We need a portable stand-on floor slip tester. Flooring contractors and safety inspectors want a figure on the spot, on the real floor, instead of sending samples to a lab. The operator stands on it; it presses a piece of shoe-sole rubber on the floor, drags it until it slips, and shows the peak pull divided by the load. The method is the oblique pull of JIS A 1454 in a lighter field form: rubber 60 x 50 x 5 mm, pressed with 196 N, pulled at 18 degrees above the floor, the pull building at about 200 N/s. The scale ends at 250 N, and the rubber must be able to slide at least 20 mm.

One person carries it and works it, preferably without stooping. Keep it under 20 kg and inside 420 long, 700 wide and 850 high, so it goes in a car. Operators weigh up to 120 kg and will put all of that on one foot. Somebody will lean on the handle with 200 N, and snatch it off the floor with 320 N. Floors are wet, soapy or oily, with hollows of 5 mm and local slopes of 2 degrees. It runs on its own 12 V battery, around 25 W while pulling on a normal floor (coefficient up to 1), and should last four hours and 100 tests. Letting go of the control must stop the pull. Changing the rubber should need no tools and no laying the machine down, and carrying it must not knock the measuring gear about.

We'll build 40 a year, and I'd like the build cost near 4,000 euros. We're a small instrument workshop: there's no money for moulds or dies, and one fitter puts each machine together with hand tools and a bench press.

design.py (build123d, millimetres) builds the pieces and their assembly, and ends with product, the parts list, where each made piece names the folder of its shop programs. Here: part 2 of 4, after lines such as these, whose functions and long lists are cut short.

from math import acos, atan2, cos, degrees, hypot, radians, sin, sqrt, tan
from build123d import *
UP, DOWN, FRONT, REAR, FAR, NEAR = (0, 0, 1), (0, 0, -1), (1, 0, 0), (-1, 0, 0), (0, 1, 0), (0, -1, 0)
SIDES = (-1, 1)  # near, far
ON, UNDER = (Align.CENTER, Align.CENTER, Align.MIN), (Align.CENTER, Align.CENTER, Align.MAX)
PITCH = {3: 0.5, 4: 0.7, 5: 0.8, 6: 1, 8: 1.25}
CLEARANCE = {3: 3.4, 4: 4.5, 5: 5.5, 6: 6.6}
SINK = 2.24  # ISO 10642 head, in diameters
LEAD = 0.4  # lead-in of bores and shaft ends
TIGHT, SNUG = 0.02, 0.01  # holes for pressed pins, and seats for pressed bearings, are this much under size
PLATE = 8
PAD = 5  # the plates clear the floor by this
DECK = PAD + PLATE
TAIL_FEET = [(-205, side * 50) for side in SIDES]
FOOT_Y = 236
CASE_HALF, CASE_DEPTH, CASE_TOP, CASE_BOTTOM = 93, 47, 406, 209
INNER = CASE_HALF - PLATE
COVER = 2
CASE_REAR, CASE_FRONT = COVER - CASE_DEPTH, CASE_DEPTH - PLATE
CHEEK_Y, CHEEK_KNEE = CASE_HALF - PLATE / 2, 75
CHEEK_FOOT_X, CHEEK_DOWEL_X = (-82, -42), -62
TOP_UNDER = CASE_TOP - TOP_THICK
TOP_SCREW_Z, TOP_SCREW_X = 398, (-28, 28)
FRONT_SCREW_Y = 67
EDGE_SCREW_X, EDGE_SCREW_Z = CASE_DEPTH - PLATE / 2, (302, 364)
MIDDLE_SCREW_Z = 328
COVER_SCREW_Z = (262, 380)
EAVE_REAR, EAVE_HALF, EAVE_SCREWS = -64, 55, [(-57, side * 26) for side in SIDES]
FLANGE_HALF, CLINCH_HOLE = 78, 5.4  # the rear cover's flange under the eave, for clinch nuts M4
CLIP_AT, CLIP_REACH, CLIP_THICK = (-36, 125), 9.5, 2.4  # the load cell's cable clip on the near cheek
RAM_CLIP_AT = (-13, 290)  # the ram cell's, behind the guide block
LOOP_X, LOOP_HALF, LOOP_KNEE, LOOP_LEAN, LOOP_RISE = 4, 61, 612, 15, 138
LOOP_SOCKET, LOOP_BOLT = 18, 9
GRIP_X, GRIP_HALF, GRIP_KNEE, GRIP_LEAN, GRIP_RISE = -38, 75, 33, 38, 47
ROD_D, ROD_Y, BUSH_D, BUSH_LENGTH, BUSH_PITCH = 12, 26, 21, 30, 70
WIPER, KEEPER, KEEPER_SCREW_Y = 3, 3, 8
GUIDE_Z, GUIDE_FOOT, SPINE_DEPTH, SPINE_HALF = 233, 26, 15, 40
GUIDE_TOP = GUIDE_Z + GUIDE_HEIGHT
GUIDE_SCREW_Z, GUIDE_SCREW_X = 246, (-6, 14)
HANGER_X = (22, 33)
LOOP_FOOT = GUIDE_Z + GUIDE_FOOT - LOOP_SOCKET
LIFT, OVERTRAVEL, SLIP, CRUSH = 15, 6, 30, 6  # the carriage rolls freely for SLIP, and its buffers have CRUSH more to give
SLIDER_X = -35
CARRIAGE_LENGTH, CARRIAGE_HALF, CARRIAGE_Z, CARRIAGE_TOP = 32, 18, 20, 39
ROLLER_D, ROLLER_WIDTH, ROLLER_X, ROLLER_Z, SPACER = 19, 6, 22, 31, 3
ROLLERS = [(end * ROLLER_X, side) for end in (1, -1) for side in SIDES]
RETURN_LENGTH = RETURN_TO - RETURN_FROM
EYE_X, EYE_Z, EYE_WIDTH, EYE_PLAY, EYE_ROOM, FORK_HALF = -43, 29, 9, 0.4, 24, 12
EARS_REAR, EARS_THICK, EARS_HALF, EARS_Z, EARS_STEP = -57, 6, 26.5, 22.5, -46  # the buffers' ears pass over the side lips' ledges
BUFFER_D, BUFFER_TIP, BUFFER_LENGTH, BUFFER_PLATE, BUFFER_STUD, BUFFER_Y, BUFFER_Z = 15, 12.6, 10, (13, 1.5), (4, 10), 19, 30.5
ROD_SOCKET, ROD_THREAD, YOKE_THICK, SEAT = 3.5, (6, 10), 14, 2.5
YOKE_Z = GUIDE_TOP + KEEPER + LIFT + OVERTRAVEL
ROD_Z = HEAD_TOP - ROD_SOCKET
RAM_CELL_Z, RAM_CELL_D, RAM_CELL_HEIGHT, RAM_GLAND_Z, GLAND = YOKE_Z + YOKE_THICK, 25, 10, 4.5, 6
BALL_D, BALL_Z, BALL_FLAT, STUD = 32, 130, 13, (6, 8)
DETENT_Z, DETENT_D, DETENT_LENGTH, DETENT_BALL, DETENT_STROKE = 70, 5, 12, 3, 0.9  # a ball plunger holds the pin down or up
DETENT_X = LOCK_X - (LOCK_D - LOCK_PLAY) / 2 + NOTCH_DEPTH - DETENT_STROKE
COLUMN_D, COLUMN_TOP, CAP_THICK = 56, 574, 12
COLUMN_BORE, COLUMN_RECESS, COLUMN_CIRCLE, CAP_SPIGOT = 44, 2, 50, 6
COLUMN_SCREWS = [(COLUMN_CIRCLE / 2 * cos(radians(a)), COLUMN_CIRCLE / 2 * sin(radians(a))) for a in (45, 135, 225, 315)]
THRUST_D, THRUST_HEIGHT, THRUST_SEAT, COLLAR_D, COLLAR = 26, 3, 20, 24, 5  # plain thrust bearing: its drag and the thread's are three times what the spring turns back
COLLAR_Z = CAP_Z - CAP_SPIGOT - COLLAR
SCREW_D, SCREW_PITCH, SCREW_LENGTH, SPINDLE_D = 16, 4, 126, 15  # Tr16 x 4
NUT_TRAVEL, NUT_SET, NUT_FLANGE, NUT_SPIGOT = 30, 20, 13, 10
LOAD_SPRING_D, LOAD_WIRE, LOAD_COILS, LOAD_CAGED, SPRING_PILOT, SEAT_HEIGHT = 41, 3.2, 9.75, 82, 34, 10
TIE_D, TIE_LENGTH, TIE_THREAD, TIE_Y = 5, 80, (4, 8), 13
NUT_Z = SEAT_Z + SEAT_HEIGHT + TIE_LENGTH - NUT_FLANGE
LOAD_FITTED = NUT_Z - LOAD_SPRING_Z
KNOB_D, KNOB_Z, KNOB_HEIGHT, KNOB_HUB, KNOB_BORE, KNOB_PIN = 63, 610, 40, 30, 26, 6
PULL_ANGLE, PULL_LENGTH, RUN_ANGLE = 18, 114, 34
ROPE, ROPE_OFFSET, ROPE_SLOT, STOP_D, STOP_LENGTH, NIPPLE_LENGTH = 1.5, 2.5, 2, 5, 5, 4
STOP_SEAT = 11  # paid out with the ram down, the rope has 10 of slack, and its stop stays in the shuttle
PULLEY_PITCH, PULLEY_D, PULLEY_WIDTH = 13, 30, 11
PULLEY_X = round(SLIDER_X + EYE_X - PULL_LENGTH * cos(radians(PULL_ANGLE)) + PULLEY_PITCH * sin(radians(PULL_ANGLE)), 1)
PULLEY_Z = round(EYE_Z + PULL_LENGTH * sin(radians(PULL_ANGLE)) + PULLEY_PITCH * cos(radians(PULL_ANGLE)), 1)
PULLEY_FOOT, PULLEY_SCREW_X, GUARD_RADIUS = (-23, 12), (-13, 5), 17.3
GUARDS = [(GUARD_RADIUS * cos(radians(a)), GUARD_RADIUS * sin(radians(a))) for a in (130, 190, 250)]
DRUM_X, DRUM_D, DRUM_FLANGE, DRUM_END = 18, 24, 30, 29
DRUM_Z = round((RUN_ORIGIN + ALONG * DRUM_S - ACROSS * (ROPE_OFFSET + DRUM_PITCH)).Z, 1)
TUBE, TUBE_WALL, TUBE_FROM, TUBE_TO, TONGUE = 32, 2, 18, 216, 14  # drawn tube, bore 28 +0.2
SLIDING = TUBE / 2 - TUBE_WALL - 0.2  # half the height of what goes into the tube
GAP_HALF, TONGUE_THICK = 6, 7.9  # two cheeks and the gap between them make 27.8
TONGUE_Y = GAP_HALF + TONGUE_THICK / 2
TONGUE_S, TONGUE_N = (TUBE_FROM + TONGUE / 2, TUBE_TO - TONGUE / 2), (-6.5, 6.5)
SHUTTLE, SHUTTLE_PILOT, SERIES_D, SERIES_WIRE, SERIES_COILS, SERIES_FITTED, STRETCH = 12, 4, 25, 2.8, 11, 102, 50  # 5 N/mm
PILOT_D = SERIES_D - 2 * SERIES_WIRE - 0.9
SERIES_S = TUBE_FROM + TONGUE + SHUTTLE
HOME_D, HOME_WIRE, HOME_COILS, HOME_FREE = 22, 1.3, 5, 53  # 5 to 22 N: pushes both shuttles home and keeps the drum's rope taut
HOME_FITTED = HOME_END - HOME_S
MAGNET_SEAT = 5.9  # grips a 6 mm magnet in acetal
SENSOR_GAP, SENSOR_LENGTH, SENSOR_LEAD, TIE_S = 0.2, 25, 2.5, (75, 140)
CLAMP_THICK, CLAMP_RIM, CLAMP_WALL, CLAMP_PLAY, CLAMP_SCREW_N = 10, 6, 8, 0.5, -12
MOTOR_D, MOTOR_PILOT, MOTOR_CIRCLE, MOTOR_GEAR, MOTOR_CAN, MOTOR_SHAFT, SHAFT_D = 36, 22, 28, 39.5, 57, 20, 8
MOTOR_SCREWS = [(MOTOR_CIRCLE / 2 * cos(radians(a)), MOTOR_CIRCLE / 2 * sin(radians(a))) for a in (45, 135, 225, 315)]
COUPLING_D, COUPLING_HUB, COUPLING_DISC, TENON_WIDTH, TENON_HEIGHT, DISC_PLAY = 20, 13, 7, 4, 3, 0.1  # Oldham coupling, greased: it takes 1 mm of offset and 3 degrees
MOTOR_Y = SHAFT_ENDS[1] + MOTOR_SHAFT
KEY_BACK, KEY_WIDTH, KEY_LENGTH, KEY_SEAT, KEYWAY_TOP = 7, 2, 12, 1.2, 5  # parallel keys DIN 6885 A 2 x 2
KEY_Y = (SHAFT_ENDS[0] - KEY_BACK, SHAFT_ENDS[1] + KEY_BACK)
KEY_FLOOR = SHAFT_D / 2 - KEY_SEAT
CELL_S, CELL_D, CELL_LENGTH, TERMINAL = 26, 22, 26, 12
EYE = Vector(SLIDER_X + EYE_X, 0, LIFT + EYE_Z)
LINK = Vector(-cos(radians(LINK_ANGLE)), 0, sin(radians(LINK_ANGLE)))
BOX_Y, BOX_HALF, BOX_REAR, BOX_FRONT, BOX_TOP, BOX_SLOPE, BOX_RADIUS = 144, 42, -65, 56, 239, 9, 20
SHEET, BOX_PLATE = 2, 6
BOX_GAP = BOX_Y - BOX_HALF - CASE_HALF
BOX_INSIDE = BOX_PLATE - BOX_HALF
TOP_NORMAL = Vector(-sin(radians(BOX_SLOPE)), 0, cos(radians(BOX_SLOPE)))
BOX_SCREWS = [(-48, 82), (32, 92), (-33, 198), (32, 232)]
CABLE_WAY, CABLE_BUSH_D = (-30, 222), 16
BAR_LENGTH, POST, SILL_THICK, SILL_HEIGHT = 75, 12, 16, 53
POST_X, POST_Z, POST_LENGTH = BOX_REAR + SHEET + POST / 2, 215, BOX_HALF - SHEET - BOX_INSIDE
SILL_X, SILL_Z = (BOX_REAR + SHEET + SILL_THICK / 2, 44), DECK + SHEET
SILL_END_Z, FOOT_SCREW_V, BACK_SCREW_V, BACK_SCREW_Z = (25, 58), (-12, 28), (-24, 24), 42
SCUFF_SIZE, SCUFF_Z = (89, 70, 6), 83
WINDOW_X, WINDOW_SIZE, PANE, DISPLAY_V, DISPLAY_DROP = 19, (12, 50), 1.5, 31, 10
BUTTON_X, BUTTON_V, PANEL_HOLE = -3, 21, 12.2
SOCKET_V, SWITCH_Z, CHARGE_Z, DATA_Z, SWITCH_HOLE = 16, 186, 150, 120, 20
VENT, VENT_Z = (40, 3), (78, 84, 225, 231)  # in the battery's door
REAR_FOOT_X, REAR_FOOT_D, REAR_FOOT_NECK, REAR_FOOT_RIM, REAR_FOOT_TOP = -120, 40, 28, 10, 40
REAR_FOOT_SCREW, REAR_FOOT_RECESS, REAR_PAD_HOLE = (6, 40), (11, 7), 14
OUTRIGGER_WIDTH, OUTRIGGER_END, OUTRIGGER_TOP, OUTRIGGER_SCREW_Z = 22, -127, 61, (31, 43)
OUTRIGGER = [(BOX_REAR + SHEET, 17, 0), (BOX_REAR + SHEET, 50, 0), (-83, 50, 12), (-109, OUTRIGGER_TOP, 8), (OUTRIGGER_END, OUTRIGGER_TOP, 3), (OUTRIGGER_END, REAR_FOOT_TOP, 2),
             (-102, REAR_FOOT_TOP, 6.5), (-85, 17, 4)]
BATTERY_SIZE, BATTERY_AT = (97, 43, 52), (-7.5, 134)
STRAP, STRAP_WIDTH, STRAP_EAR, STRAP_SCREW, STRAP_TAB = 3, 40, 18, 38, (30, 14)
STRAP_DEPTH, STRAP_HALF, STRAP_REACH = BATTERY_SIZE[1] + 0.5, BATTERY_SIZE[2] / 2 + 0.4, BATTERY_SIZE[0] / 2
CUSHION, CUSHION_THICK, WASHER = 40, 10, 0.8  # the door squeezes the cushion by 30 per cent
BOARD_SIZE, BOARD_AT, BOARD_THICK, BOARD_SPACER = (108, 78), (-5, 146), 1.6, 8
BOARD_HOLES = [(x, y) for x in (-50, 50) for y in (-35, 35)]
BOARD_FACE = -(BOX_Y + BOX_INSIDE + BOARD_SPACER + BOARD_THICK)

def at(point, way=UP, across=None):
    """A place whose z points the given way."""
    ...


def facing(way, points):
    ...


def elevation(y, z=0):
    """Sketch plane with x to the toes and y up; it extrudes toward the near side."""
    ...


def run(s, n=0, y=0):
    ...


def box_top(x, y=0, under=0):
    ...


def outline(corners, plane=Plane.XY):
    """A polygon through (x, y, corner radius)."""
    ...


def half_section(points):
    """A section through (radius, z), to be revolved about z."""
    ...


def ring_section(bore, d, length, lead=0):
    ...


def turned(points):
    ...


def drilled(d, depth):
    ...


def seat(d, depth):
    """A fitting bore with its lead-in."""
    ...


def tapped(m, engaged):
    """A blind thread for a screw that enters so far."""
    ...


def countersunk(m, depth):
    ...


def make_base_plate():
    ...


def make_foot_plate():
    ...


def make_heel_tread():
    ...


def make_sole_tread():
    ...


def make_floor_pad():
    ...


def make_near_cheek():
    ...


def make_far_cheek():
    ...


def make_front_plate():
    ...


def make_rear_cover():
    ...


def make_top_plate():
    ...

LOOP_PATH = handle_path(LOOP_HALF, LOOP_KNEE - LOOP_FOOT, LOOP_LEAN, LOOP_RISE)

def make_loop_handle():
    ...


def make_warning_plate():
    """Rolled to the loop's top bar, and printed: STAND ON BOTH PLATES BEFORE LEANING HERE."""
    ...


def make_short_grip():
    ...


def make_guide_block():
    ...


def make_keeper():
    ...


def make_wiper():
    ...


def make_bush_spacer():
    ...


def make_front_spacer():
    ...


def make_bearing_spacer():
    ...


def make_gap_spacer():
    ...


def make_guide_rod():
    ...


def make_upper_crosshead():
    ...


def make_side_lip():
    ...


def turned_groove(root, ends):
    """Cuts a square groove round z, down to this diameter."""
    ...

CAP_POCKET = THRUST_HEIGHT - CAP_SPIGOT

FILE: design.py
CAP_OUTSIDE = [(COLUMN_BORE / 2 - 0.55, -CAP_SPIGOT), (COLUMN_BORE / 2 - 0.05, 0.5 - CAP_SPIGOT), (COLUMN_BORE / 2 - 0.05, 0), (COLUMN_D / 2, 0), (COLUMN_D / 2, CAP_THICK - 1), (COLUMN_D / 2 - 1, CAP_THICK)]
CAP_INSIDE = [(THRUST_SEAT / 2, CAP_THICK), (THRUST_SEAT / 2, CAP_POCKET + LEAD), (THRUST_SEAT / 2 + LEAD, CAP_POCKET), (THRUST_D / 2 + 0.5, CAP_POCKET), (THRUST_D / 2 + 0.5, -CAP_SPIGOT)]


def make_column_cap():
    with BuildPart() as cap:
        revolve(half_section(CAP_OUTSIDE + CAP_INSIDE), Axis.Z)
        with facing(UP, [(x, y, CAP_THICK) for x, y in COLUMN_SCREWS]):
            drilled(CLEARANCE[3], CAP_THICK)
    return cap.part


THRUST_LENGTH, THRUST_PRESS = CAP_SPIGOT + CAP_THICK, THRUST_SEAT / 2 + 0.025
THRUST_OUTSIDE = [(THRUST_PRESS - LEAD, THRUST_LENGTH), (THRUST_PRESS, THRUST_LENGTH - LEAD), (THRUST_PRESS, THRUST_HEIGHT), (THRUST_D / 2, THRUST_HEIGHT), (THRUST_D / 2, 0)]


def make_thrust_bush():
    return turned([(SPINDLE_D / 2, THRUST_LENGTH), *THRUST_OUTSIDE, (SPINDLE_D / 2, 0)])


FLANK, SCREW_CORE, NUT_CORE, NUT_ROOT = 15, 11.5, 12, 16.5  # Tr16 x 4, right-hand
SCREW_GROOVE, NUT_GROOVE = 1.4, 1.4  # widths at the roots
RUN_OUT = 2.5  # both threads end in chamfers that reach past their roots


def thread_groove(root, crest, width, start, turns):
    """Cuts a trapezoidal groove whose middle crosses +x at the height start."""
    mouth = crest + (0.5 if crest > root else -0.5)
    spread = width / 2 + abs(mouth - root) / 2 * tan(radians(FLANK))
    section = half_section([(root / 2, -width / 2), (mouth / 2, -spread), (mouth / 2, spread), (root / 2, width / 2)])
    with BuildPart(mode=Mode.PRIVATE) as turn:
        with BuildLine():
            Helix(SCREW_PITCH, SCREW_PITCH, root / 2)
        sweep(section, is_frenet=True)
    for k in range(turns):
        with Locations((0, 0, start + k * SCREW_PITCH)):
            add(turn.part, mode=Mode.SUBTRACT)


CIRCLIP_Z, CIRCLIP_GROOVE = COLUMN_TOP - COLLAR_Z + 0.2, (14.3, 1.1)  # DIN 471 15 x 1; it carries the lifted ram on the end of the bush
SPINDLE_TOP, SCREW_RELIEF = KNOB_Z + KNOB_BORE - COLLAR_Z, (11, 8)
SCREW_TURNS = 31
SCREW_START = -5 - SCREW_TURNS * SCREW_PITCH
SCREW_END = [(SCREW_D / 2 - RUN_OUT, -SCREW_LENGTH), (SCREW_D / 2, RUN_OUT - SCREW_LENGTH), (SCREW_D / 2, 0), (COLLAR_D / 2, 0)]
SPINDLE_RADIUS = SPINDLE_D / 2 - 0.04
SPINDLE = [(SPINDLE_RADIUS - 0.6, SPINDLE_TOP), (SPINDLE_RADIUS, SPINDLE_TOP - 0.6), (SPINDLE_RADIUS, COLLAR), (COLLAR_D / 2, COLLAR), (COLLAR_D / 2, 0)]


def make_load_screw():
    with BuildPart() as screw:
        revolve(half_section([(0, -SCREW_LENGTH), *SCREW_END, *SPINDLE[-2::-1], (0, SPINDLE_TOP)]), Axis.Z)
        turned_groove(CIRCLIP_GROOVE[0], (CIRCLIP_Z, CIRCLIP_Z + CIRCLIP_GROOVE[1]))
        root, width = SCREW_RELIEF[0] / 2, SCREW_RELIEF[1]
        revolve(half_section([(root, 0), (root, -width), (root + 2 * RUN_OUT, -width - 2 * RUN_OUT), (root + 2 * RUN_OUT, 0)]), Axis.Z, mode=Mode.SUBTRACT)
        thread_groove(SCREW_CORE, SCREW_D, SCREW_GROOVE, SCREW_START, SCREW_TURNS)
        with facing(FAR, [(0, SPINDLE_D / 2, KNOB_Z + KNOB_PIN - COLLAR_Z)]):
            drilled(4, SPINDLE_D)
    return screw.part


NUT_RADIUS = COLUMN_BORE / 2 - 0.2
NUT_OUTSIDE = [(SPRING_PILOT / 2 - LEAD, -NUT_SPIGOT), (SPRING_PILOT / 2, LEAD - NUT_SPIGOT), (SPRING_PILOT / 2, 0), (NUT_RADIUS - 0.5, 0), (NUT_RADIUS, 0.5), (NUT_RADIUS, NUT_FLANGE - 0.5), (NUT_RADIUS - 0.5, NUT_FLANGE)]
NUT_INSIDE = [(NUT_CORE / 2 + RUN_OUT, NUT_FLANGE), (NUT_CORE / 2, NUT_FLANGE - RUN_OUT), (NUT_CORE / 2, RUN_OUT - NUT_SPIGOT), (NUT_CORE / 2 + RUN_OUT, -NUT_SPIGOT)]
NUT_TURNS = 8
NUT_START = (COLLAR_Z + SCREW_START + SCREW_PITCH / 2 - NUT_Z) % SCREW_PITCH - 4 * SCREW_PITCH


def make_load_nut():
    with BuildPart() as nut:
        revolve(half_section(NUT_OUTSIDE + NUT_INSIDE), Axis.Z)
        thread_groove(NUT_ROOT, NUT_CORE, NUT_GROOVE, NUT_START, NUT_TURNS)
        with facing(REAR, [(-NUT_RADIUS, 0, NUT_FLANGE / 2)]):
            drilled(6 - TIGHT, 10)
        with facing(UP, [(0, side * TIE_Y, NUT_FLANGE) for side in SIDES]):
            drilled(CLEARANCE[TIE_D], NUT_FLANGE + NUT_SPIGOT)  # the tie screws slide here once the sample is down
    return nut.part


def coil(d, wire, length):
    return turned(ring_section(d - 2 * wire, d, length))


def make_load_spring():
    return coil(LOAD_SPRING_D, LOAD_WIRE, LOAD_FITTED)


def make_series_spring():
    return coil(SERIES_D, SERIES_WIRE, SERIES_FITTED)


def make_home_spring():
    return coil(HOME_D, HOME_WIRE, HOME_FITTED)


RETURN_D, RETURN_WIRE, RETURN_COILS, RETURN_FREE = 5.8, 0.35, 29, 86  # 1.1 to 1.9 N; fed into its bore from the front behind the plunger, after the return pin is in its slot


def make_return_spring():
    return coil(RETURN_D, RETURN_WIRE, RETURN_LENGTH)


# ---------------------------------------------------------------- pull train


def seen_from(axis, s, n):
    point = run(s, n)
    return point.X - axis[0], point.Z - axis[1]


def make_pulley_cheek():
    axis, foot, tip, face = (PULLEY_X, PULLEY_Z), DECK - PULLEY_Z, TUBE_FROM + TONGUE, TONGUE_THICK / 2
    low = seen_from(axis, tip, -SLIDING)
    crook = (PULLEY_FOOT[1], low[1] - (low[0] - PULLEY_FOOT[1]) * tan(radians(RUN_ANGLE)))
    profile = [(PULLEY_FOOT[0], foot, 0), (PULLEY_FOOT[1], foot, 0), (*crook, 4.5), (*low, 1), (*seen_from(axis, tip, SLIDING), 1), (*seen_from(axis, TUBE_FROM - 5, SLIDING), 4), (PULLEY_FOOT[0], 9, 15)]
    with BuildPart() as plate:
        extrude(outline(profile, elevation(face)), TONGUE_THICK)
        with facing(FAR, [(0, face, 0)]):
            drilled(6 - TIGHT, TONGUE_THICK)
        with facing(FAR, [(x, face, z) for x, z in GUARDS]):
            drilled(3 - TIGHT, TONGUE_THICK)  # these pins keep the slack rope in the groove, and are driven out to change it
        with facing(FAR, [(x, face, z) for x, z in (seen_from(axis, TONGUE_S[0], n) for n in TONGUE_N)]):
            drilled(4, TONGUE_THICK)  # M4
        with facing(DOWN, [(x, 0, foot) for x in PULLEY_SCREW_X]):
            tapped(4, 8)
    return plate.part


PULLEY_GROOVE = (2 * PULLEY_PITCH - ROPE, 2)
PULLEY_SEAT = (ROLLER_D - SNUG) / 2  # M7, for a bearing 626
PULLEY_INSIDE = [(8, -PULLEY_WIDTH / 2), (8, -ROLLER_WIDTH / 2), (PULLEY_SEAT, -ROLLER_WIDTH / 2), (PULLEY_SEAT, PULLEY_WIDTH / 2 - LEAD), (PULLEY_SEAT + LEAD, PULLEY_WIDTH / 2)]


def make_pulley():
    with BuildPart() as pulley:
        revolve(half_section([*PULLEY_INSIDE, (PULLEY_D / 2, PULLEY_WIDTH / 2), (PULLEY_D / 2, -PULLEY_WIDTH / 2)]), Axis.Z)
        root, width = PULLEY_GROOVE
        revolve(outline([(root / 2, -width / 2, 0.99), (PULLEY_D, -width / 2, 0), (PULLEY_D, width / 2, 0), (root / 2, width / 2, 0.99)], Plane.XZ), Axis.Z, mode=Mode.SUBTRACT)
    return pulley.part


def make_spring_tube():
    with BuildPart() as tube:  # x along the run, z across it
        with Locations(((TUBE_TO - TUBE_FROM) / 2, 0)):
            Box(TUBE_TO - TUBE_FROM, TUBE, TUBE)
            Box(TUBE_TO - TUBE_FROM, TUBE - 2 * TUBE_WALL, TUBE - 2 * TUBE_WALL, mode=Mode.SUBTRACT)
        with facing(FAR, [(s - TUBE_FROM, TUBE / 2, n) for s in TONGUE_S for n in TONGUE_N]):
            drilled(CLEARANCE[4], TUBE)
    return tube.part


def make_sensor_clamp():
    with BuildPart() as clamp:  # x across the run, y toward the sensor
        with BuildSketch():
            with Locations((0, -CLAMP_PLAY / 2)):
                RectangleRounded(TUBE + CLAMP_PLAY + 2 * CLAMP_RIM, TUBE + CLAMP_PLAY + 2 * CLAMP_WALL, 3)
                Rectangle(TUBE + CLAMP_PLAY, TUBE + CLAMP_PLAY, mode=Mode.SUBTRACT)
                with GridLocations(TUBE + CLAMP_PLAY, TUBE + CLAMP_PLAY, 2, 2):
                    Circle(1.5, mode=Mode.SUBTRACT)
        extrude(amount=CLAMP_THICK / 2, both=True)
        with facing(FAR, [(0, TUBE / 2 + CLAMP_WALL, 0)]):
            drilled(5, CLAMP_WALL)  # M5
        with facing(NEAR, [(CLAMP_SCREW_N, -TUBE / 2 - CLAMP_PLAY - CLAMP_WALL, 0)]):
            drilled(4, CLAMP_WALL)  # M4; the screw bears beside the tube's corner, where it can't dent the bore
    return clamp.part


def make_shuttle():
    with BuildPart() as shuttle:
        with BuildSketch():
            RectangleRounded(2 * SLIDING, 2 * SLIDING, 2)
        extrude(amount=-SHUTTLE)
        Cylinder(PILOT_D / 2, SHUTTLE_PILOT, align=ON)
        with facing(DOWN, [(-ROPE_OFFSET, 0, -SHUTTLE)]):
            drilled(STOP_D + 0.2, STOP_SEAT)
        with BuildSketch(Plane.XY.offset(SHUTTLE_PILOT)):
            SlotCenterPoint((SLIDING, 0), (-ROPE_OFFSET, 0), ROPE_SLOT)  # its own rope is laid in first, then the one that passes
        extrude(amount=-SHUTTLE - SHUTTLE_PILOT, mode=Mode.SUBTRACT)
        with facing(FAR, [(0, SLIDING, -SHUTTLE / 2)]):
            drilled(MAGNET_SEAT, 3.5)  # for the magnet that trips a reed sensor; the tube's wall shuts it in
    return shuttle.part


def drum_cheek(side):
    axis, top, tip, face = (DRUM_X, DRUM_Z), GUIDE_Z - DRUM_Z, TUBE_TO - TONGUE, TONGUE_THICK / 2
    low, high, crook = seen_from(axis, tip, -SLIDING), seen_from(axis, tip, SLIDING), seen_from(axis, TUBE_TO + 5, -SLIDING)
    shelf, bottom, front, slope = top - KEEPER - 3, -16, CASE_FRONT - 1 - DRUM_X, tan(radians(RUN_ANGLE))
    profile = [(*low, 1), (*crook, 4.5), (crook[0] + (crook[1] - bottom) * slope, bottom, 4), (front, bottom, 16), (front, top, 0), (-1, top, 0), (-1, shelf, 4.5),
               (high[0] + (shelf - high[1]) / slope, shelf, 4), (*high, 1)]
    with BuildPart() as plate:
        extrude(outline(profile, elevation(face)), TONGUE_THICK)
        with facing((0, -side, 0), [(0, -side * face, 0)]):
            seat(22 - SNUG, 7)  # M7, for a bearing 608
            drilled(18, TONGUE_THICK)
        with facing(FAR, [(x, face, z) for x, z in (seen_from(axis, TONGUE_S[1], n) for n in TONGUE_N)]):
            drilled(4, TONGUE_THICK)  # M4
        with facing(UP, [(x - DRUM_X, 0, top) for x in HANGER_X]):
            tapped(4, 9)
    return plate.part


def make_near_drum_cheek():
    return drum_cheek(-1)


def make_far_drum_cheek():
    return drum_cheek(1)


JOURNAL = (8 + SNUG / 2) / 2  # k5, for bearings 608
DRUM_SIDE = [(JOURNAL, GAP_HALF), (5.5, GAP_HALF), (5.5, GAP_HALF - 0.5), (DRUM_FLANGE / 2, GAP_HALF - 0.5)]
DRUM_LONG_END = [(3.98 - LEAD, DRUM_END), (3.98, DRUM_END - LEAD), (3.98, GAP_HALF + 8), (JOURNAL, GAP_HALF + 7.5), *DRUM_SIDE]
DRUM_SHORT_END = [(r, -z) for r, z in [(JOURNAL - LEAD, GAP_HALF + 7), (JOURNAL, GAP_HALF + 7 - LEAD), *DRUM_SIDE]]
DRUM_BLANK = [(0, DRUM_END), *DRUM_LONG_END, *DRUM_SHORT_END[::-1], (0, DRUM_SHORT_END[0][1])]
DRUM_WIDTH, ROPE_HOLE_Y, NIPPLE_FLOOR, SLOT_FLOOR = 8, -1.3, 7.6, 8.7


def key_outline(z):
    """A parallel key, or its seat, on the +x side of a shaft along z."""
    with BuildSketch(Plane((KEY_FLOOR, 0, z), x_dir=UP, z_dir=FRONT)) as slot:
        SlotOverall(KEY_LENGTH, KEY_WIDTH)
    return slot.sketch


def make_drum():
    with BuildPart() as drum:  # z toward the motor
        revolve(half_section(DRUM_BLANK), Axis.Z)
        revolve(half_section([(r, z - DRUM_WIDTH / 2) for r, z in ring_section(DRUM_D, 2 * DRUM_FLANGE, DRUM_WIDTH)]), Axis.Z, mode=Mode.SUBTRACT)
        extrude(key_outline(KEY_Y[0]), KEY_WIDTH, mode=Mode.SUBTRACT)
        with facing(FRONT, [(DRUM_D / 2, 0, ROPE_HOLE_Y)]):
            drilled(STOP_D + 0.2, DRUM_D / 2 - NIPPLE_FLOOR)  # the rope's nipple drops in; a turn and a half of dead rope lies over it
        with Locations((SLOT_FLOOR, 0, ROPE_HOLE_Y)):
            Box(DRUM_D, DRUM_D, ROPE_SLOT, align=(Align.MIN, Align.MAX, Align.CENTER), mode=Mode.SUBTRACT)
    return drum.part


def make_motor_plate():
    top, half = GUIDE_Z - DRUM_Z, CASE_FRONT - 1 - DRUM_X
    with BuildPart() as plate:
        extrude(outline([(-half, -MOTOR_D / 2, 16), (half, -MOTOR_D / 2, 16), (half, top, 0), (-half, top, 0)], elevation(PLATE / 2)), PLATE)
        with facing(FAR, [(0, PLATE / 2, 0)]):
            seat(MOTOR_PILOT + 0.1, PLATE)  # the gear motor's centring boss
        with facing(FAR, [(x, PLATE / 2, z) for x, z in MOTOR_SCREWS]):
            drilled(CLEARANCE[3], PLATE)
        with facing(UP, [(x - DRUM_X, 0, top) for x in HANGER_X]):
            tapped(4, 9)
    return plate.part


# ---------------------------------------------------------------- side boxes


def box_profile(inset, rear):
    """The side of a box, so far inside the hood's outer faces."""
    height = lambda x: box_top(x).Z - inset / cos(radians(BOX_SLOPE))
    front = BOX_FRONT - inset
    return [(rear, DECK + inset, 0), (front, DECK + inset, 2 * SHEET - inset), (front, height(front), BOX_RADIUS - inset), (rear, height(rear), 0)]


def hood(side):
    end = box_top(BOX_REAR, under=SHEET)
    section = box_profile(0, BOX_REAR) + [(end.X, end.Z, 0)] + box_profile(SHEET, BOX_REAR)[-2::-1]
    width = 2 * BOX_HALF - SHEET
    with BuildPart() as sheet:
        extrude(outline(section, elevation((width - side * SHEET) / 2, -DECK)), width)
        with Locations((0, 0, -DECK)):
            with facing(DOWN, [(x, side * v, DECK) for x in SILL_X for v in FOOT_SCREW_V]):
                drilled(CLEARANCE[6], SHEET)
            if side < 0:
                with facing(TOP_NORMAL, [box_top(BUTTON_X, end * BUTTON_V) for end in SIDES]):
                    drilled(PANEL_HOLE, SHEET)
                with facing(TOP_NORMAL, [box_top(WINDOW_X, end * DISPLAY_V) for end in SIDES]):
                    drilled(4.2, SHEET)  # for clinch standoffs M3
        if side < 0:
            with BuildSketch(Plane(box_top(WINDOW_X) - Vector(0, 0, DECK), x_dir=FAR, z_dir=TOP_NORMAL)):
                RectangleRounded(*WINDOW_SIZE[::-1], 2)
            extrude(amount=-SHEET, mode=Mode.SUBTRACT)
    return sheet.part


def make_readout_hood():
    return hood(-1)


def make_battery_hood():
    return hood(1)


def make_box_wall():
    with BuildPart() as wall:
        extrude(outline(box_profile(0, BOX_REAR), elevation(SHEET / 2, -DECK)), SHEET)
    return wall.part


def box_plate(side):
    face, inward = -side * BOX_PLATE / 2, (0, -side, 0)
    with BuildPart() as plate:
        extrude(outline(box_profile(SHEET + 0.3, BOX_REAR + SHEET), elevation(BOX_PLATE / 2, -DECK)), BOX_PLATE)
        with Locations((0, 0, -DECK)):
            with facing(inward, [(x, face, z) for x, z in BOX_SCREWS]):
                drilled(CLEARANCE[6], BOX_PLATE)
            with facing(inward, [(CABLE_WAY[0], face, CABLE_WAY[1])]):
                drilled(CABLE_BUSH_D, BOX_PLATE)
            with facing(inward, [(x, face, z) for x in SILL_X for z in SILL_END_Z]):
                countersunk(5, BOX_PLATE)
            with facing(inward, [(POST_X, face, POST_Z)]):
                countersunk(4, BOX_PLATE)
            if side > 0:
                with facing(inward, [(DRUM_X, face, DRUM_Z)]):
                    drilled(MOTOR_D + 2, BOX_PLATE)
                with facing(inward, [(BATTERY_AT[0], face, BATTERY_AT[1] + end * STRAP_SCREW) for end in SIDES]):
                    drilled(4, BOX_PLATE)  # M4
            else:
                with facing(inward, [(BOARD_AT[0] + x, face, BOARD_AT[1] + z) for x, z in BOARD_HOLES]):
                    drilled(3, BOX_PLATE)  # M3
    return plate.part


def make_readout_plate():
    return box_plate(-1)


def make_battery_plate():
    return box_plate(1)


def box_back(side):
    inner, outer, low, high = -BOX_HALF, BOX_HALF - SHEET - 0.2, SILL_Z + 0.2, BOX_TOP - SHEET - 0.3
    notch, notch_top = OUTRIGGER_WIDTH / 2 + 0.5, OUTRIGGER_TOP + 2
    corners = [(inner, low, 1), (-notch, low, 1), (-notch, notch_top, 1), (notch, notch_top, 1), (notch, low, 1), (outer, low, 1), (outer, high, 1), (inner, high, 1)]
    with BuildPart() as back:
        extrude(outline([(side * v, z, r) for v, z, r in corners], Plane((0, 0, -DECK), x_dir=FAR, z_dir=FRONT)), SHEET)
        with Locations((0, 0, -DECK)):
            with facing(REAR, [(0, v, BACK_SCREW_Z) for v in BACK_SCREW_V] + [(0, 0, POST_Z)]):
                drilled(CLEARANCE[4], SHEET)
            with facing(REAR, [(0, side * SOCKET_V, z) for z in ((CHARGE_Z, DATA_Z) if side < 0 else (SWITCH_Z,))]):
                drilled(PANEL_HOLE, SHEET)
            if side < 0:
                with facing(REAR, [(0, side * SOCKET_V, SWITCH_Z)]):
                    drilled(SWITCH_HOLE, SHEET)
        if side > 0:
            with BuildSketch(Plane((0, 0, -DECK), x_dir=FAR, z_dir=FRONT)):
                with Locations(*[(0, z) for z in VENT_Z]):
                    SlotOverall(*VENT)
            extrude(amount=SHEET, mode=Mode.SUBTRACT)
    return back.part


def make_readout_back():
    return box_back(-1)


def make_battery_door():
    return box_back(1)


def sill(heel):
    with BuildPart() as block:  # y outward from the box's middle
        with Locations((0, BOX_INSIDE + BAR_LENGTH / 2)):
            Box(SILL_THICK, BAR_LENGTH, SILL_HEIGHT, align=ON)
        with facing(DOWN, [(0, v, 0) for v in FOOT_SCREW_V]):
            tapped(6, 10)
        with Locations((0, 0, -SILL_Z)):
            with facing(NEAR, [(0, BOX_INSIDE, z) for z in SILL_END_Z]):
                tapped(5, 10)
            if heel:
                with facing(FRONT, [(SILL_THICK / 2, 0, z) for z in OUTRIGGER_SCREW_Z]):
                    drilled(CLEARANCE[5], SILL_THICK)
                with facing(FRONT, [(SILL_THICK / 2, v, BACK_SCREW_Z) for v in BACK_SCREW_V]):
                    drilled(4, SILL_THICK)  # M4
    return block.part


def make_heel_sill():
    return sill(True)


def make_toe_sill():
    return sill(False)


def make_post():
    with BuildPart() as post:
        with Locations((0, BOX_INSIDE + POST_LENGTH / 2)):
            Box(POST, POST_LENGTH, POST)
        with facing(NEAR, [(0, BOX_INSIDE, 0)]):
            tapped(4, 10)
        with facing(FRONT, [(POST / 2, 0, 0)]):
            drilled(4, POST)  # M4
    return post.part


REAR_FOOT_HEIGHT = REAR_FOOT_TOP - PAD
REAR_FOOT_OUTSIDE = [(REAR_FOOT_D / 2 - LEAD, 0), (REAR_FOOT_D / 2, LEAD), (REAR_FOOT_D / 2, REAR_FOOT_RIM), (REAR_FOOT_NECK / 2, REAR_FOOT_HEIGHT)]


def make_rear_foot():
    with BuildPart() as foot:
        revolve(half_section([(0, 0), *REAR_FOOT_OUTSIDE, (0, REAR_FOOT_HEIGHT)]), Axis.Z)
        with facing(DOWN, [(0, 0, 0)]):
            drilled(*REAR_FOOT_RECESS)
            drilled(CLEARANCE[REAR_FOOT_SCREW[0]], REAR_FOOT_HEIGHT)
    return foot.part


def make_rear_pad():
    with BuildPart() as pad:
        with BuildSketch():
            Circle(REAR_FOOT_D / 2 - 1)
            Circle(REAR_PAD_HOLE / 2, mode=Mode.SUBTRACT)
        extrude(amount=PAD)
    return pad.part


def make_outrigger():
    root = OUTRIGGER[0][:2]
    with BuildPart() as arm:
        extrude(outline([(x - root[0], z - root[1], r) for x, z, r in OUTRIGGER], elevation(OUTRIGGER_WIDTH / 2)), OUTRIGGER_WIDTH)
        with facing(FRONT, [(0, 0, z - root[1]) for z in OUTRIGGER_SCREW_Z]):
            tapped(5, 9)
        with facing(DOWN, [(REAR_FOOT_X - root[0], 0, REAR_FOOT_TOP - root[1])]):
            tapped(REAR_FOOT_SCREW[0], REAR_FOOT_SCREW[1] + REAR_FOOT_RECESS[1] - REAR_FOOT_HEIGHT)
    return arm.part


def make_scuff_plate():
    with BuildPart() as plate:
        with BuildSketch():
            RectangleRounded(*SCUFF_SIZE[:2], 1.5)
        extrude(amount=SCUFF_SIZE[2])
    return plate.part


def make_window_pane():
    with BuildPart() as pane:
        with BuildSketch():
            RectangleRounded(WINDOW_SIZE[1] + 6, WINDOW_SIZE[0] + 8, 2)
        extrude(amount=PANE)
    return pane.part


BUSH_SPIGOT = CABLE_BUSH_D / 2 - 0.1
CABLE_BUSH_END = lambda start, length: [(BUSH_SPIGOT + 2, start), (BUSH_SPIGOT, start), (BUSH_SPIGOT, start + length * 0.92), (BUSH_SPIGOT - LEAD, start + length)]
CABLE_BUSH = [(6, -PLATE), *CABLE_BUSH_END(0, -PLATE)[::-1], *CABLE_BUSH_END(BOX_GAP, BOX_PLATE), (6, BOX_GAP + BOX_PLATE)]


def make_cable_bush():
    return turned(CABLE_BUSH)

def make_battery_strap():
    """An insulating tunnel that the battery slides into from the door, up to the tab. Its roof turns away a battery that comes tags first."""
    depth, half, reach = STRAP_DEPTH, STRAP_HALF, STRAP_REACH
    upper = [(0, half + STRAP_EAR, 0), (STRAP, half + STRAP_EAR, 1), (STRAP, half + STRAP, STRAP), (depth + STRAP, half + STRAP, STRAP)]
    inside = [(depth, half, 0), (0, half, 0)]
    flipped = lambda corners: [(y, -z, r) for y, z, r in corners[::-1]]
    with BuildPart() as strap:
        extrude(outline(upper + flipped(upper) + flipped(inside) + inside, Plane.YZ.offset(-STRAP_WIDTH / 2)), STRAP_WIDTH)
        tab = [(0, depth, 0), (reach, depth, 1), (reach, depth - STRAP_TAB[1], 0), (reach + STRAP, depth - STRAP_TAB[1], 0), (reach + STRAP, depth + STRAP, STRAP), (0, depth + STRAP, 0)]
        extrude(outline(tab, Plane.XY.offset(-STRAP_TAB[0] / 2)), STRAP_TAB[0])
        with facing(FAR, [(0, STRAP, end * STRAP_SCREW) for end in SIDES]):
            drilled(CLEARANCE[4], STRAP)
    return strap.part


def make_battery_cushion():
    with BuildPart() as cushion:
        with BuildSketch():
            RectangleRounded(CUSHION - 10, CUSHION, 3)
        extrude(amount=CUSHION_THICK)
    return cushion.part


def make_main_board():
    with BuildPart() as board:
        with BuildSketch():
            Rectangle(*BOARD_SIZE)
            with Locations(*BOARD_HOLES):
                Circle(1.6, mode=Mode.SUBTRACT)
        extrude(amount=BOARD_THICK)
    return board.part


# ---------------------------------------------------------------- bought parts

KEY = {3: 2, 4: 2.5, 5: 3, 6: 4}


def shank(m, length, top=0):
    return [(0, -length), (m / 2 - 0.6 * PITCH[m], -length), (m / 2, 0.6 * PITCH[m] - length), (m / 2, top)]


def socket_screw(section, key, depth):
    with BuildPart() as screw:
        revolve(section, Axis.Z)
        with BuildSketch(Plane.XY.offset(screw.part.bounding_box().max.Z)):
            RegularPolygon(key / 2, 6, major_radius=False)
        extrude(amount=-depth, mode=Mode.SUBTRACT)
    return screw.part


def make_cap_screw(m, length):  # ISO 4762
    head = {3: 5.5, 4: 7, 5: 8.5, 6: 10}[m] / 2
    return socket_screw(half_section([*shank(m, length), (head, 0), (head, 0.9 * m), (0.9 * head, m), (0, m)]), max(m - 1, 2.5), 0.55 * m)


def make_button_screw(m, length):  # ISO 7380
    head, height = {3: 5.7, 4: 7.6, 5: 9.5, 6: 10.5}[m] / 2, 0.55 * m
    with BuildSketch(Plane.XZ) as section:
        with BuildLine():
            Polyline((0.42 * m, height), (0, height), *shank(m, length), (head, 0), (head, 0.08 * m))
            RadiusArc((head, 0.08 * m), (0.42 * m, height), -head)
        make_face()
    return socket_screw(section.sketch, KEY[m], 0.35 * m)


def make_sunk_screw(m, length):  # ISO 10642
    return socket_screw(half_section([*shank(m, length, -(SINK - 1) * m / 2), (SINK * m / 2, 0), (0, 0)]), KEY[m], 0.44 * m)


def make_set_screw(m, length):  # ISO 4026
    return socket_screw(half_section([*shank(m, length), (0, 0)]), m / 2, 2)


def make_tie_screw():  # shoulder screw 5 x 80, M4
    r, top = TIE_D / 2, TIE_LENGTH + 4
    return socket_screw(half_section([*shank(*TIE_THREAD, -2), (1.5, -2), (1.5, 0), (r, 0), (r, TIE_LENGTH), (4.5, TIE_LENGTH), (4.5, top - LEAD), (4.5 - LEAD, top), (0, top)]), 2.5, 2)


def make_roller_screw():  # ISO 7379, 6 x 10, M5
    return socket_screw(half_section([*shank(5, 9.5, -2.4), (1.93, -2.4), (1.93, 0), (3, 0), (3, 10), (5, 10), (5, 14.1), (4.6, 14.5), (0, 14.5)]), 3, 2.4)


def make_dowel(d, length):  # ISO 2338
    return turned(ring_section(0, d, length, d / 10))


def make_nut(m, flats, height, start=0):
    with BuildPart() as nut:
        with BuildSketch(Plane.XY.offset(start)):
            RegularPolygon(flats / 2, 6, major_radius=False)
            Circle(m / 2, mode=Mode.SUBTRACT)
        extrude(amount=height)
    return nut.part


def make_ring(bore, d, length):
    """Bearing rings, plain bushes, washers, spacers, standoffs and magnets."""
    return turned(ring_section(bore, d, length))


def make_knob_pin():  # ISO 8752
    with BuildPart() as pin:
        revolve(half_section([(1.2, 0), (1.6, 0), (2, -0.75), (2, 0.75 - KNOB_HUB), (1.6, -KNOB_HUB), (1.2, -KNOB_HUB)]), Axis.Z)
        with Locations((0, -2, 0)):
            Box(0.48, 4, KNOB_HUB, align=UNDER, mode=Mode.SUBTRACT)
    return pin.part


def make_ball_bush():
    with BuildPart() as bush:
        revolve(half_section(ring_section(ROD_D + 0.04, BUSH_D, BUSH_LENGTH, LEAD)), Axis.Z)
        for z in (3.5, BUSH_LENGTH - 4.8):
            revolve(half_section([(r, z + height) for r, height in ring_section(20, 22, 1.3)]), Axis.Z, mode=Mode.SUBTRACT)
    return bush.part


def make_circlip():
    inner = CIRCLIP_GROOVE[0] / 2
    with BuildPart() as ring:
        with BuildSketch():
            with Locations((0, 0.44)):
                Circle(inner + 1.76)
            with Locations((0, -inner - 1)):
                Rectangle(10, 4)
            Circle(inner, mode=Mode.SUBTRACT)
            Rectangle(3.3, 2 * inner, align=(Align.CENTER, Align.MAX), mode=Mode.SUBTRACT)
            with Locations((-3.35, -inner - 1.3), (3.35, -inner - 1.3)):
                Circle(0.85, mode=Mode.SUBTRACT)
        extrude(amount=1)
    return ring.part


def make_load_knob():
    rim = KNOB_D / 2
    with BuildPart() as knob:
        revolve(outline([(SPINDLE_D / 2, 0, 0), (KNOB_HUB / 2, 0, 1), (KNOB_HUB / 2, 11, 4), (rim, 24, 6), (rim, KNOB_HEIGHT - 3, 6), (0, KNOB_HEIGHT, 0), (0, KNOB_BORE, 0), (SPINDLE_D / 2, KNOB_BORE, 0)], Plane.XZ), Axis.Z)
        with PolarLocations(rim + 7.8, 12):
            Cylinder(9, KNOB_HEIGHT + 1, align=ON, mode=Mode.SUBTRACT)  # finger flutes
        with facing(FAR, [(0, KNOB_HUB / 2, KNOB_PIN)]):
            drilled(4, KNOB_HUB)
    return knob.part


def make_ball_knob():
    with BuildPart() as ball:
        with Locations((0, 0, BALL_FLAT)):
            Sphere(BALL_D / 2)
        Cylinder(BALL_D, BALL_D, align=UNDER, mode=Mode.SUBTRACT)
        Cylinder(STUD[0] / 2, STUD[1] + 1, align=ON, mode=Mode.SUBTRACT)
    return ball.part


def make_gearbox():
    with BuildPart() as gearbox:
        revolve(half_section([(0, -MOTOR_GEAR), (MOTOR_D / 2, -MOTOR_GEAR), (MOTOR_D / 2, -LEAD), (MOTOR_D / 2 - LEAD, 0), (MOTOR_PILOT / 2, 0), (MOTOR_PILOT / 2, 2.5), (4.04, 2.5), (4.04, -7), (0, -7)]), Axis.Z)
        with Locations(*MOTOR_SCREWS):
            drilled(3, 7)
    return gearbox.part


MOTOR_TAG = 12


def make_motor():
    end = -MOTOR_GEAR - MOTOR_CAN
    with BuildPart() as motor:
        revolve(outline([(0, end - 2, 0), (5.7, end - 2, 0), (5.7, end, 0), (17.9, end, 1), (17.9, -MOTOR_GEAR, 0), (0, -MOTOR_GEAR, 0)], Plane.XZ), Axis.Z)
        with Locations(*[(side * MOTOR_TAG, 0, end) for side in SIDES]):
            Box(0.5, 3.2, 6, align=UNDER)
    return motor.part


def make_motor_shaft():
    with BuildPart() as shaft:
        revolve(half_section([(0, -7), (4, -7), (4, MOTOR_SHAFT - LEAD), (4 - LEAD, MOTOR_SHAFT), (0, MOTOR_SHAFT)]), Axis.Z)
        extrude(key_outline(MOTOR_Y - KEY_Y[1]), KEY_WIDTH, mode=Mode.SUBTRACT)
    return shaft.part


def make_shaft_key():
    with BuildPart() as key:
        extrude(key_outline(0), KEY_WIDTH)
    return key.part


def make_clinch_nut():
    return turned([(2, -0.9), (CLINCH_HOLE / 2, -0.9), (CLINCH_HOLE / 2, 0), (3.95, 0), (3.95, 2), (2, 2)])


def make_coupling():
    """A hub of the Oldham coupling; its tenon stands on z = 0, at 45 degrees to the keyway."""
    with BuildPart() as hub:
        Cylinder(COUPLING_D / 2, COUPLING_HUB, align=UNDER)
        with BuildSketch():
            Circle(COUPLING_D / 2)
            Rectangle(COUPLING_D, TENON_WIDTH, rotation=45, mode=Mode.INTERSECT)
        extrude(amount=TENON_HEIGHT)
        chamfer(hub.edges().group_by(Axis.Z)[0], LEAD)
        with facing(DOWN, [(0, 0, -COUPLING_HUB)]):
            seat(SHAFT_D, COUPLING_HUB + TENON_HEIGHT)
        Box(KEYWAY_TOP, KEY_WIDTH, 2 * COUPLING_HUB, align=(Align.MIN, Align.CENTER, Align.CENTER), mode=Mode.SUBTRACT)
        with facing(REAR, [(-COUPLING_D / 2, 0, -KEY_BACK)]):
            drilled(4, COUPLING_D / 2)  # M4; the key carries the torque, and this screw only keeps the hub in place
    return hub.part


def make_coupling_disc():
    with BuildPart() as disc:
        Cylinder(COUPLING_D / 2, COUPLING_DISC - 2 * DISC_PLAY)
        for end in SIDES:
            with Locations((0, 0, end * COUPLING_DISC / 2)):
                Box(2 * COUPLING_D, TENON_WIDTH, 2 * (TENON_HEIGHT + DISC_PLAY), rotation=(0, 0, -end * 45), mode=Mode.SUBTRACT)
    return disc.part


def make_buffer_stud():
    with BuildPart() as steel:
        Cylinder(BUFFER_STUD[0] / 2, BUFFER_STUD[1], align=ON)
        chamfer(steel.edges().group_by(Axis.Z)[-1], LEAD)
        Cylinder(BUFFER_PLATE[0] / 2, BUFFER_PLATE[1], align=UNDER)
    return steel.part


def make_buffer():
    with BuildPart() as rubber:
        Cone(BUFFER_TIP / 2, BUFFER_D / 2, BUFFER_LENGTH, align=UNDER)
        fillet(rubber.edges().group_by(Axis.Z)[0], 0.9)
        drilled(*BUFFER_PLATE)  # the rubber reaches round the plate's edge
    return rubber.part


def make_detent_body():
    room, lip, mouth = DETENT_BALL / 2 + 0.05, 0.18, 1.46  # the lip is rolled in, and keeps the ball
    with BuildPart() as body:
        revolve(half_section([*shank(DETENT_D, DETENT_LENGTH, -LEAD), (DETENT_D / 2 - LEAD, 0), (mouth, 0), (mouth, -lip), (room, -lip), (room, -0.6 * DETENT_LENGTH), (0, -0.6 * DETENT_LENGTH)]), Axis.Z)
        with Locations((0, 0, -DETENT_LENGTH)):
            Box(DETENT_D, 0.8, 0.9, align=ON, mode=Mode.SUBTRACT)
    return body.part


def make_detent_ball():
    with BuildPart() as ball:
        with Locations((0, 0, DETENT_STROKE - DETENT_BALL / 2)):
            Sphere(DETENT_BALL / 2)
    return ball.part


def make_ram_cell():
    rim, shoulder = RAM_CELL_D / 2, RAM_CELL_HEIGHT - 1.5
    with BuildPart() as cell:
        revolve(half_section([*shank(5, 10), (rim, 0), (rim, shoulder), (6.5, shoulder), (6.5, RAM_CELL_HEIGHT), (0, RAM_CELL_HEIGHT)]), Axis.Z)
        with facing(REAR, [(0, 0, RAM_GLAND_Z)]):
            Cylinder(2.5, rim + GLAND, align=ON)  # cable gland
        with Locations((0, 0, RAM_CELL_HEIGHT)):
            drilled(5, 8)
    return cell.part


def make_rod_end():
    with BuildPart() as body:  # the stud points down, the bore runs along y
        Cylinder(10, 6.75, rotation=(90, 0, 0))
        fillet(body.edges().filter_by(GeomType.CIRCLE), 1)
        revolve(half_section([*shank(6, 36, -14), (3.3, -11), (3.3, -8), (0, -8)]), Axis.Z)
        Sphere(6.38, mode=Mode.SUBTRACT)
    return body.part


def make_rod_end_ball():
    with BuildPart() as ball:
        Sphere(6.35)
        Box(14, EYE_WIDTH, 14, mode=Mode.INTERSECT)
        Cylinder(3, EYE_WIDTH, rotation=(90, 0, 0), mode=Mode.SUBTRACT)
    return ball.part


def make_load_cell():
    with BuildPart() as cell:
        revolve(half_section([(0, 0), (7, 0), (7, 3), (CELL_D / 2, 3), (CELL_D / 2, CELL_LENGTH - 3), (7, CELL_LENGTH - 3), (7, CELL_LENGTH), (0, CELL_LENGTH)]), Axis.Z)
        with facing(FRONT, [(0, 0, CELL_LENGTH / 2)]):
            Cylinder(3, CELL_D / 2 + GLAND, align=ON)  # cable gland; it is locked pointing up
        with Locations(at((0, 0, 0), DOWN), at((0, 0, CELL_LENGTH))):
            drilled(6, 11)
    return cell.part


def make_rope_terminal():
    with BuildPart() as terminal:
        revolve(half_section([*shank(6, 9), (2.5, 0), (2.5, TERMINAL), (0, TERMINAL)]), Axis.Z)
        with BuildSketch():
            RegularPolygon(4.5, 6, major_radius=False)
        extrude(amount=4)
    return terminal.part


def make_reed_sensor():
    return turned([*shank(5, SENSOR_LENGTH), (0, 0)])


def make_cable_tie():
    half = [(TUBE / 2, -TUBE / 2, 0), (TUBE / 2, TUBE / 2, 0), (1, TUBE / 2 + SENSOR_LEAD + 0.1, 0)]
    bundle = outline(half + [(-x, y, r) for x, y, r in half[::-1]])
    with BuildPart() as tie:  # round the tube and a lead
        with BuildSketch():
            add(bundle)
            offset(amount=1.2)
            add(bundle, mode=Mode.SUBTRACT)
        extrude(amount=1.8, both=True)
        with Locations((0, -TUBE / 2 - 2.3, 0)):
            Box(6.4, 4.6, 6.2)
    return tie.part


def make_tail_foot():
    return turned([(0, -PAD), (8.4, -PAD), (10, 0), (0, 0)])


BATTERY_TAGS = [(-40, 10), (-40, -10)]


def make_battery():
    with BuildPart() as battery:
        Box(*BATTERY_SIZE)
        fillet(battery.edges().filter_by(Axis.Z), 2)
        with Locations(*[(x, y, BATTERY_SIZE[2] / 2) for x, y in BATTERY_TAGS]):
            Box(4.8, 0.8, 6, align=ON)
    return battery.part


def make_display():
    with BuildPart() as display:  # digits up, x across the box
        Box(2 * DISPLAY_V + 6, 22, BOARD_THICK, align=UNDER)
        Box(32, 11, 6.3, align=ON)
        with Locations((0, 0, -BOARD_THICK)):
            Box(12, 6, 7, align=UNDER)  # its plug
        with Locations((-DISPLAY_V, 0), (DISPLAY_V, 0)):
            drilled(3.2, BOARD_THICK)
    return display.part


def panel_part(head, mouth, floor, depth, tags, height=2):
    """A part with an M12 barrel that a nut holds in a panel: its head on z = 0, its solder tags behind."""
    with BuildPart() as body:
        revolve(half_section([(0, -depth), (5, -depth), (5, -12), (6, -12), (6, 0), (head / 2, 0), (head / 2, height - 0.7), (head / 2 - 0.7, height), (mouth / 2, height), (mouth / 2, floor), (0, floor)]), Axis.Z)
        with Locations(*[(x, 0, -depth) for x in tags]):
            Box(0.5, 2.2, 5, align=UNDER)
    return body.part


def make_button_body():
    return panel_part(14, 9.2, -2.5, 18, (-2.5, 2.5), 1.5)


def make_button():
    return turned([(0, -1), (4.5, -1), (4.5, 1.55), (4.25, 1.8), (0, 1.8)])


def make_charge_socket():
    return panel_part(13.8, 6.3, -8, 14, (-3, 3))


def make_data_socket():
    return panel_part(15, 9.6, -6, 14, (-3, 0, 3))


def make_fuse_holder():
    return panel_part(15, 3, 6, 28, (-3, 3), 8)


def make_switch_body():
    with BuildPart() as body:
        revolve(outline([(0, -14, 0), (9.85, -14, 0), (9.85, 0, 0), (11.5, 0, 0), (11.5, 2, 1), (0, 2, 0)], Plane.XZ), Axis.Z)
        for side in SIDES:
            extrude(outline([(side * r, z, 0) for r, z in ((8.85, -SHEET), (10.6, -SHEET), (9.65, -13), (8.85, -13))], elevation(2.5)), 5)  # sprung wings
        Sphere(8.35, mode=Mode.SUBTRACT)
        with Locations((0, -3.5, -14), (0, 3.5, -14)):
            Box(4.8, 0.8, 8, align=UNDER)
    return body.part


def make_switch_rocker():
    with BuildPart() as rocker:
        Sphere(8.3)
        extrude(outline([(-9, -5.8, 0), (9, -2.63, 0), (9, 5.16, 0), (-0.31, 1.77, 0), (-9, 1.77, 0)], Plane.YZ.offset(-9)), 18, mode=Mode.INTERSECT)
    return rocker.part


def make_cable_clip():
    with BuildPart() as clip:
        with Locations((0, 0, 2.7)):
            Cylinder(2.7, 10, rotation=(90, 0, 0))
        with Locations((CLIP_REACH / 2 + 2.5, 0)):
            Box(CLIP_REACH + 5, 10, CLIP_THICK, align=ON)
        with Locations((0, 0, 2.7)):
            Cylinder(1.5, 10, rotation=(90, 0, 0), mode=Mode.SUBTRACT)
        with Locations((CLIP_REACH, 0, CLIP_THICK)):
            drilled(4.4, CLIP_THICK)
    return clip.part


# ---------------------------------------------------------------- assembly

if __name__ == "__main__":

    def outward(side):
        return (0, side, 0)

    def in_box(side, x, v, z):
        return (x, side * (BOX_Y + v), z)

    def sole_place(side, z, thick):
        """The near plate and its treads are the far ones turned over."""
        return Pos(0, FOOT_Y, z) if side > 0 else Pos(0, -FOOT_Y, z + thick) * Rot(180, 0, 0)

    def bar_place(side, x, z):
        return Pos(in_box(side, x, 0, z)) * Rot(0, 0, 0 if side > 0 else 180)

    def on_slider(x, y, z):
        return (SLIDER_X + x, y, LIFT + z)

    def on_top(x, v, under=0):
        return at(box_top(x, v - BOX_Y, under), TOP_NORMAL, FAR)

    def on_back(side, z, under=0):
        return at(in_box(side, BOX_REAR + under, SOCKET_V, z), REAR, FAR)

    def on_drum(y, way=FAR):
        return at((DRUM_X, y, DRUM_Z), way, DOWN)

    def on_board(x, y, above=0):
        return (BOARD_AT[0] + x, BOARD_FACE - above, BOARD_AT[1] + y)

    def along_link(s):
        return at(EYE + LINK * s, LINK, LINK.cross(Vector(NEAR)))

    hangers = [(x, y) for y in (-TONGUE_Y, TONGUE_Y, MOTOR_Y - PLATE / 2) for x in HANGER_X]
    roller_places = lambda y: [at(on_slider(x, side * (CARRIAGE_HALF + y), ROLLER_Z), outward(side)) for x, side in ROLLERS]
    bearing_places = roller_places(SPACER) + [at((PULLEY_X, -ROLLER_WIDTH / 2, PULLEY_Z), FAR)]
    drum_bearings = [on_drum(side * GAP_HALF, outward(side)) for side in SIDES]
    button_places = lambda under: [on_top(BUTTON_X, end * BUTTON_V, under) for end in SIDES]
    sensor_tail = -TUBE / 2 - SENSOR_GAP - SENSOR_LENGTH
    pull_shuttle_s = SERIES_S + SERIES_FITTED
    battery_at = Vector(in_box(1, BATTERY_AT[0], BOX_INSIDE + BATTERY_SIZE[1] / 2, BATTERY_AT[1] - STRAP_HALF + BATTERY_SIZE[2] / 2))
    strap_screws = lambda under: [at(in_box(1, BATTERY_AT[0], BOX_INSIDE + STRAP + under, BATTERY_AT[1] + end * STRAP_SCREW), FAR) for end in SIDES]
    clip_screws = lambda under: [at((CLIP_AT[0], CLIP_THICK - INNER + under, CLIP_AT[1]), FAR), at((-SPINE_DEPTH - CLIP_THICK - under, *RAM_CLIP_AT), REAR)]
    clip_places = [at((CLIP_AT[0] - CLIP_REACH, -INNER, CLIP_AT[1]), FAR, FRONT), at((-SPINE_DEPTH, RAM_CLIP_AT[0] - CLIP_REACH, RAM_CLIP_AT[1]), REAR, FAR)]
    detent_place = at((DETENT_X, 0, DETENT_Z), FRONT)
    buffer_places = [at(on_slider(EARS_REAR, side * BUFFER_Y, BUFFER_Z), FRONT) for side in SIDES]
    nipple_z = DRUM_Z - NIPPLE_FLOOR - NIPPLE_LENGTH / 2

    wiper, keeper, guide_rod, side_lip, shuttle = make_wiper(), make_keeper(), make_guide_rod(), make_side_lip(), make_shuttle()
    foot_plate, heel_tread, sole_tread, floor_pad = make_foot_plate(), make_heel_tread(), make_sole_tread(), make_floor_pad()
    bearing_spacer, gap_spacer, post, ball_bush = make_bearing_spacer(), make_gap_spacer(), make_post(), make_ball_bush()
    m5x16, m5x20, m4x16, m4x10, m4x8 = (make_button_screw(*size) for size in ((5, 16), (5, 20), (4, 16), (4, 10), (4, 8)))

    assembly = Compound(children=[
        Pos(0, 0, PAD) * make_base_plate(),  # Base plate-1
        *[Pos(x, y, PAD) * make_tail_foot() for x, y in TAIL_FEET],  # Tail foot
        Pos(0, -CHEEK_Y, DECK) * make_near_cheek(),  # Near cheek-1
        Pos(0, CHEEK_Y, DECK) * make_far_cheek(),  # Far cheek-1
        *[at((x, side * CHEEK_Y, PAD), DOWN) * m4x16 for side in SIDES for x in CHEEK_FOOT_X],  # Base screw
        *[Pos(CHEEK_DOWEL_X, side * CHEEK_Y, PAD) * make_dowel(3, 16) for side in SIDES],  # Cheek dowel
        Pos(EDGE_SCREW_X, 0, CASE_BOTTOM) * make_front_plate(),  # Front plate-1
        Pos(CASE_REAR, 0, CASE_BOTTOM) * make_rear_cover(),  # Rear cover-1
        *[at((x, y, TOP_UNDER - COVER), DOWN) * make_clinch_nut() for x, y in EAVE_SCREWS],  # Clinch nut
        *[Pos(x, y, CASE_TOP) * make_button_screw(4, 20) for x, y in EAVE_SCREWS],  # Eave screw
        Pos(0, 0, TOP_UNDER) * make_top_plate(),  # Top plate-1
        *[at((x, side * CASE_HALF, z), outward(side)) * m5x16 for xs, z in ((GUIDE_SCREW_X, GUIDE_SCREW_Z), (TOP_SCREW_X, TOP_SCREW_Z)) for side in SIDES for x in xs],  # Cheek screw
        *[at((CASE_DEPTH, side * FRONT_SCREW_Y, z), FRONT) * m5x16 for z in (GUIDE_SCREW_Z, TOP_SCREW_Z) for side in SIDES],  # Front screw
        at((CASE_DEPTH, 0, MIDDLE_SCREW_Z), FRONT) * make_button_screw(5, 40),  # Middle screw-1
        at((SPINE_DEPTH, 0, MIDDLE_SCREW_Z), FRONT) * make_front_spacer(),  # Front spacer-1
        *[at((EDGE_SCREW_X, side * CASE_HALF, z), outward(side)) * m4x16 for side in SIDES for z in EDGE_SCREW_Z],  # Edge screw
        *[at((-CASE_DEPTH, side * CHEEK_Y, z), REAR) * m4x10 for side in SIDES for z in COVER_SCREW_Z],  # Cover screw
        Pos(LOOP_X, 0, LOOP_FOOT) * make_loop_handle(),  # Loop handle-1
        *[at((-SPINE_DEPTH, side * LOOP_HALF, LOOP_FOOT + LOOP_BOLT), REAR) * make_cap_screw(4, 35) for side in SIDES],  # Loop screw
        at((LOOP_X + LOOP_PATH[2][0], 0, LOOP_FOOT + LOOP_PATH[2][2]), FAR, UP) * make_warning_plate(),  # Warning plate-1
        Pos(GRIP_X, 0, CASE_TOP) * make_short_grip(),  # Short grip-1
        *[at((GRIP_X, side * GRIP_HALF, TOP_UNDER), DOWN) * make_cap_screw(5, 25) for side in SIDES],  # Grip screw
        Pos(0, 0, GUIDE_Z) * make_guide_block(),  # Guide block-1
        *[place * keeper for place in (at((0, 0, GUIDE_Z), DOWN, FRONT), Pos(0, 0, GUIDE_TOP))],  # Keeper
        *[at((0, side * KEEPER_SCREW_Y, z), way) * make_sunk_screw(3, 10) for z, way in ((GUIDE_Z - KEEPER, DOWN), (GUIDE_TOP + KEEPER, UP)) for side in SIDES],  # Keeper screw
        *[Pos(0, side * ROD_Y, GUIDE_Z) * wiper for side in SIDES],  # Wiper
        *[Pos(0, side * ROD_Y, GUIDE_Z + WIPER + z) * ball_bush for z in (0, BUSH_PITCH) for side in SIDES],  # Ball bush
        *[Pos(0, side * ROD_Y, GUIDE_Z + WIPER + BUSH_LENGTH) * make_bush_spacer() for side in SIDES],  # Bush spacer
        *[Pos(0, side * ROD_Y, ROD_Z) * guide_rod for side in SIDES],  # Guide rod
        Pos(0, 0, YOKE_Z) * make_upper_crosshead(),  # Upper crosshead-1
        *[Pos(0, side * ROD_Y, YOKE_Z + YOKE_THICK) * make_cap_screw(6, 20) for side in SIDES],  # Upper rod screw
        Pos(0, 0, RAM_CELL_Z) * make_ram_cell(),  # Ram cell-1
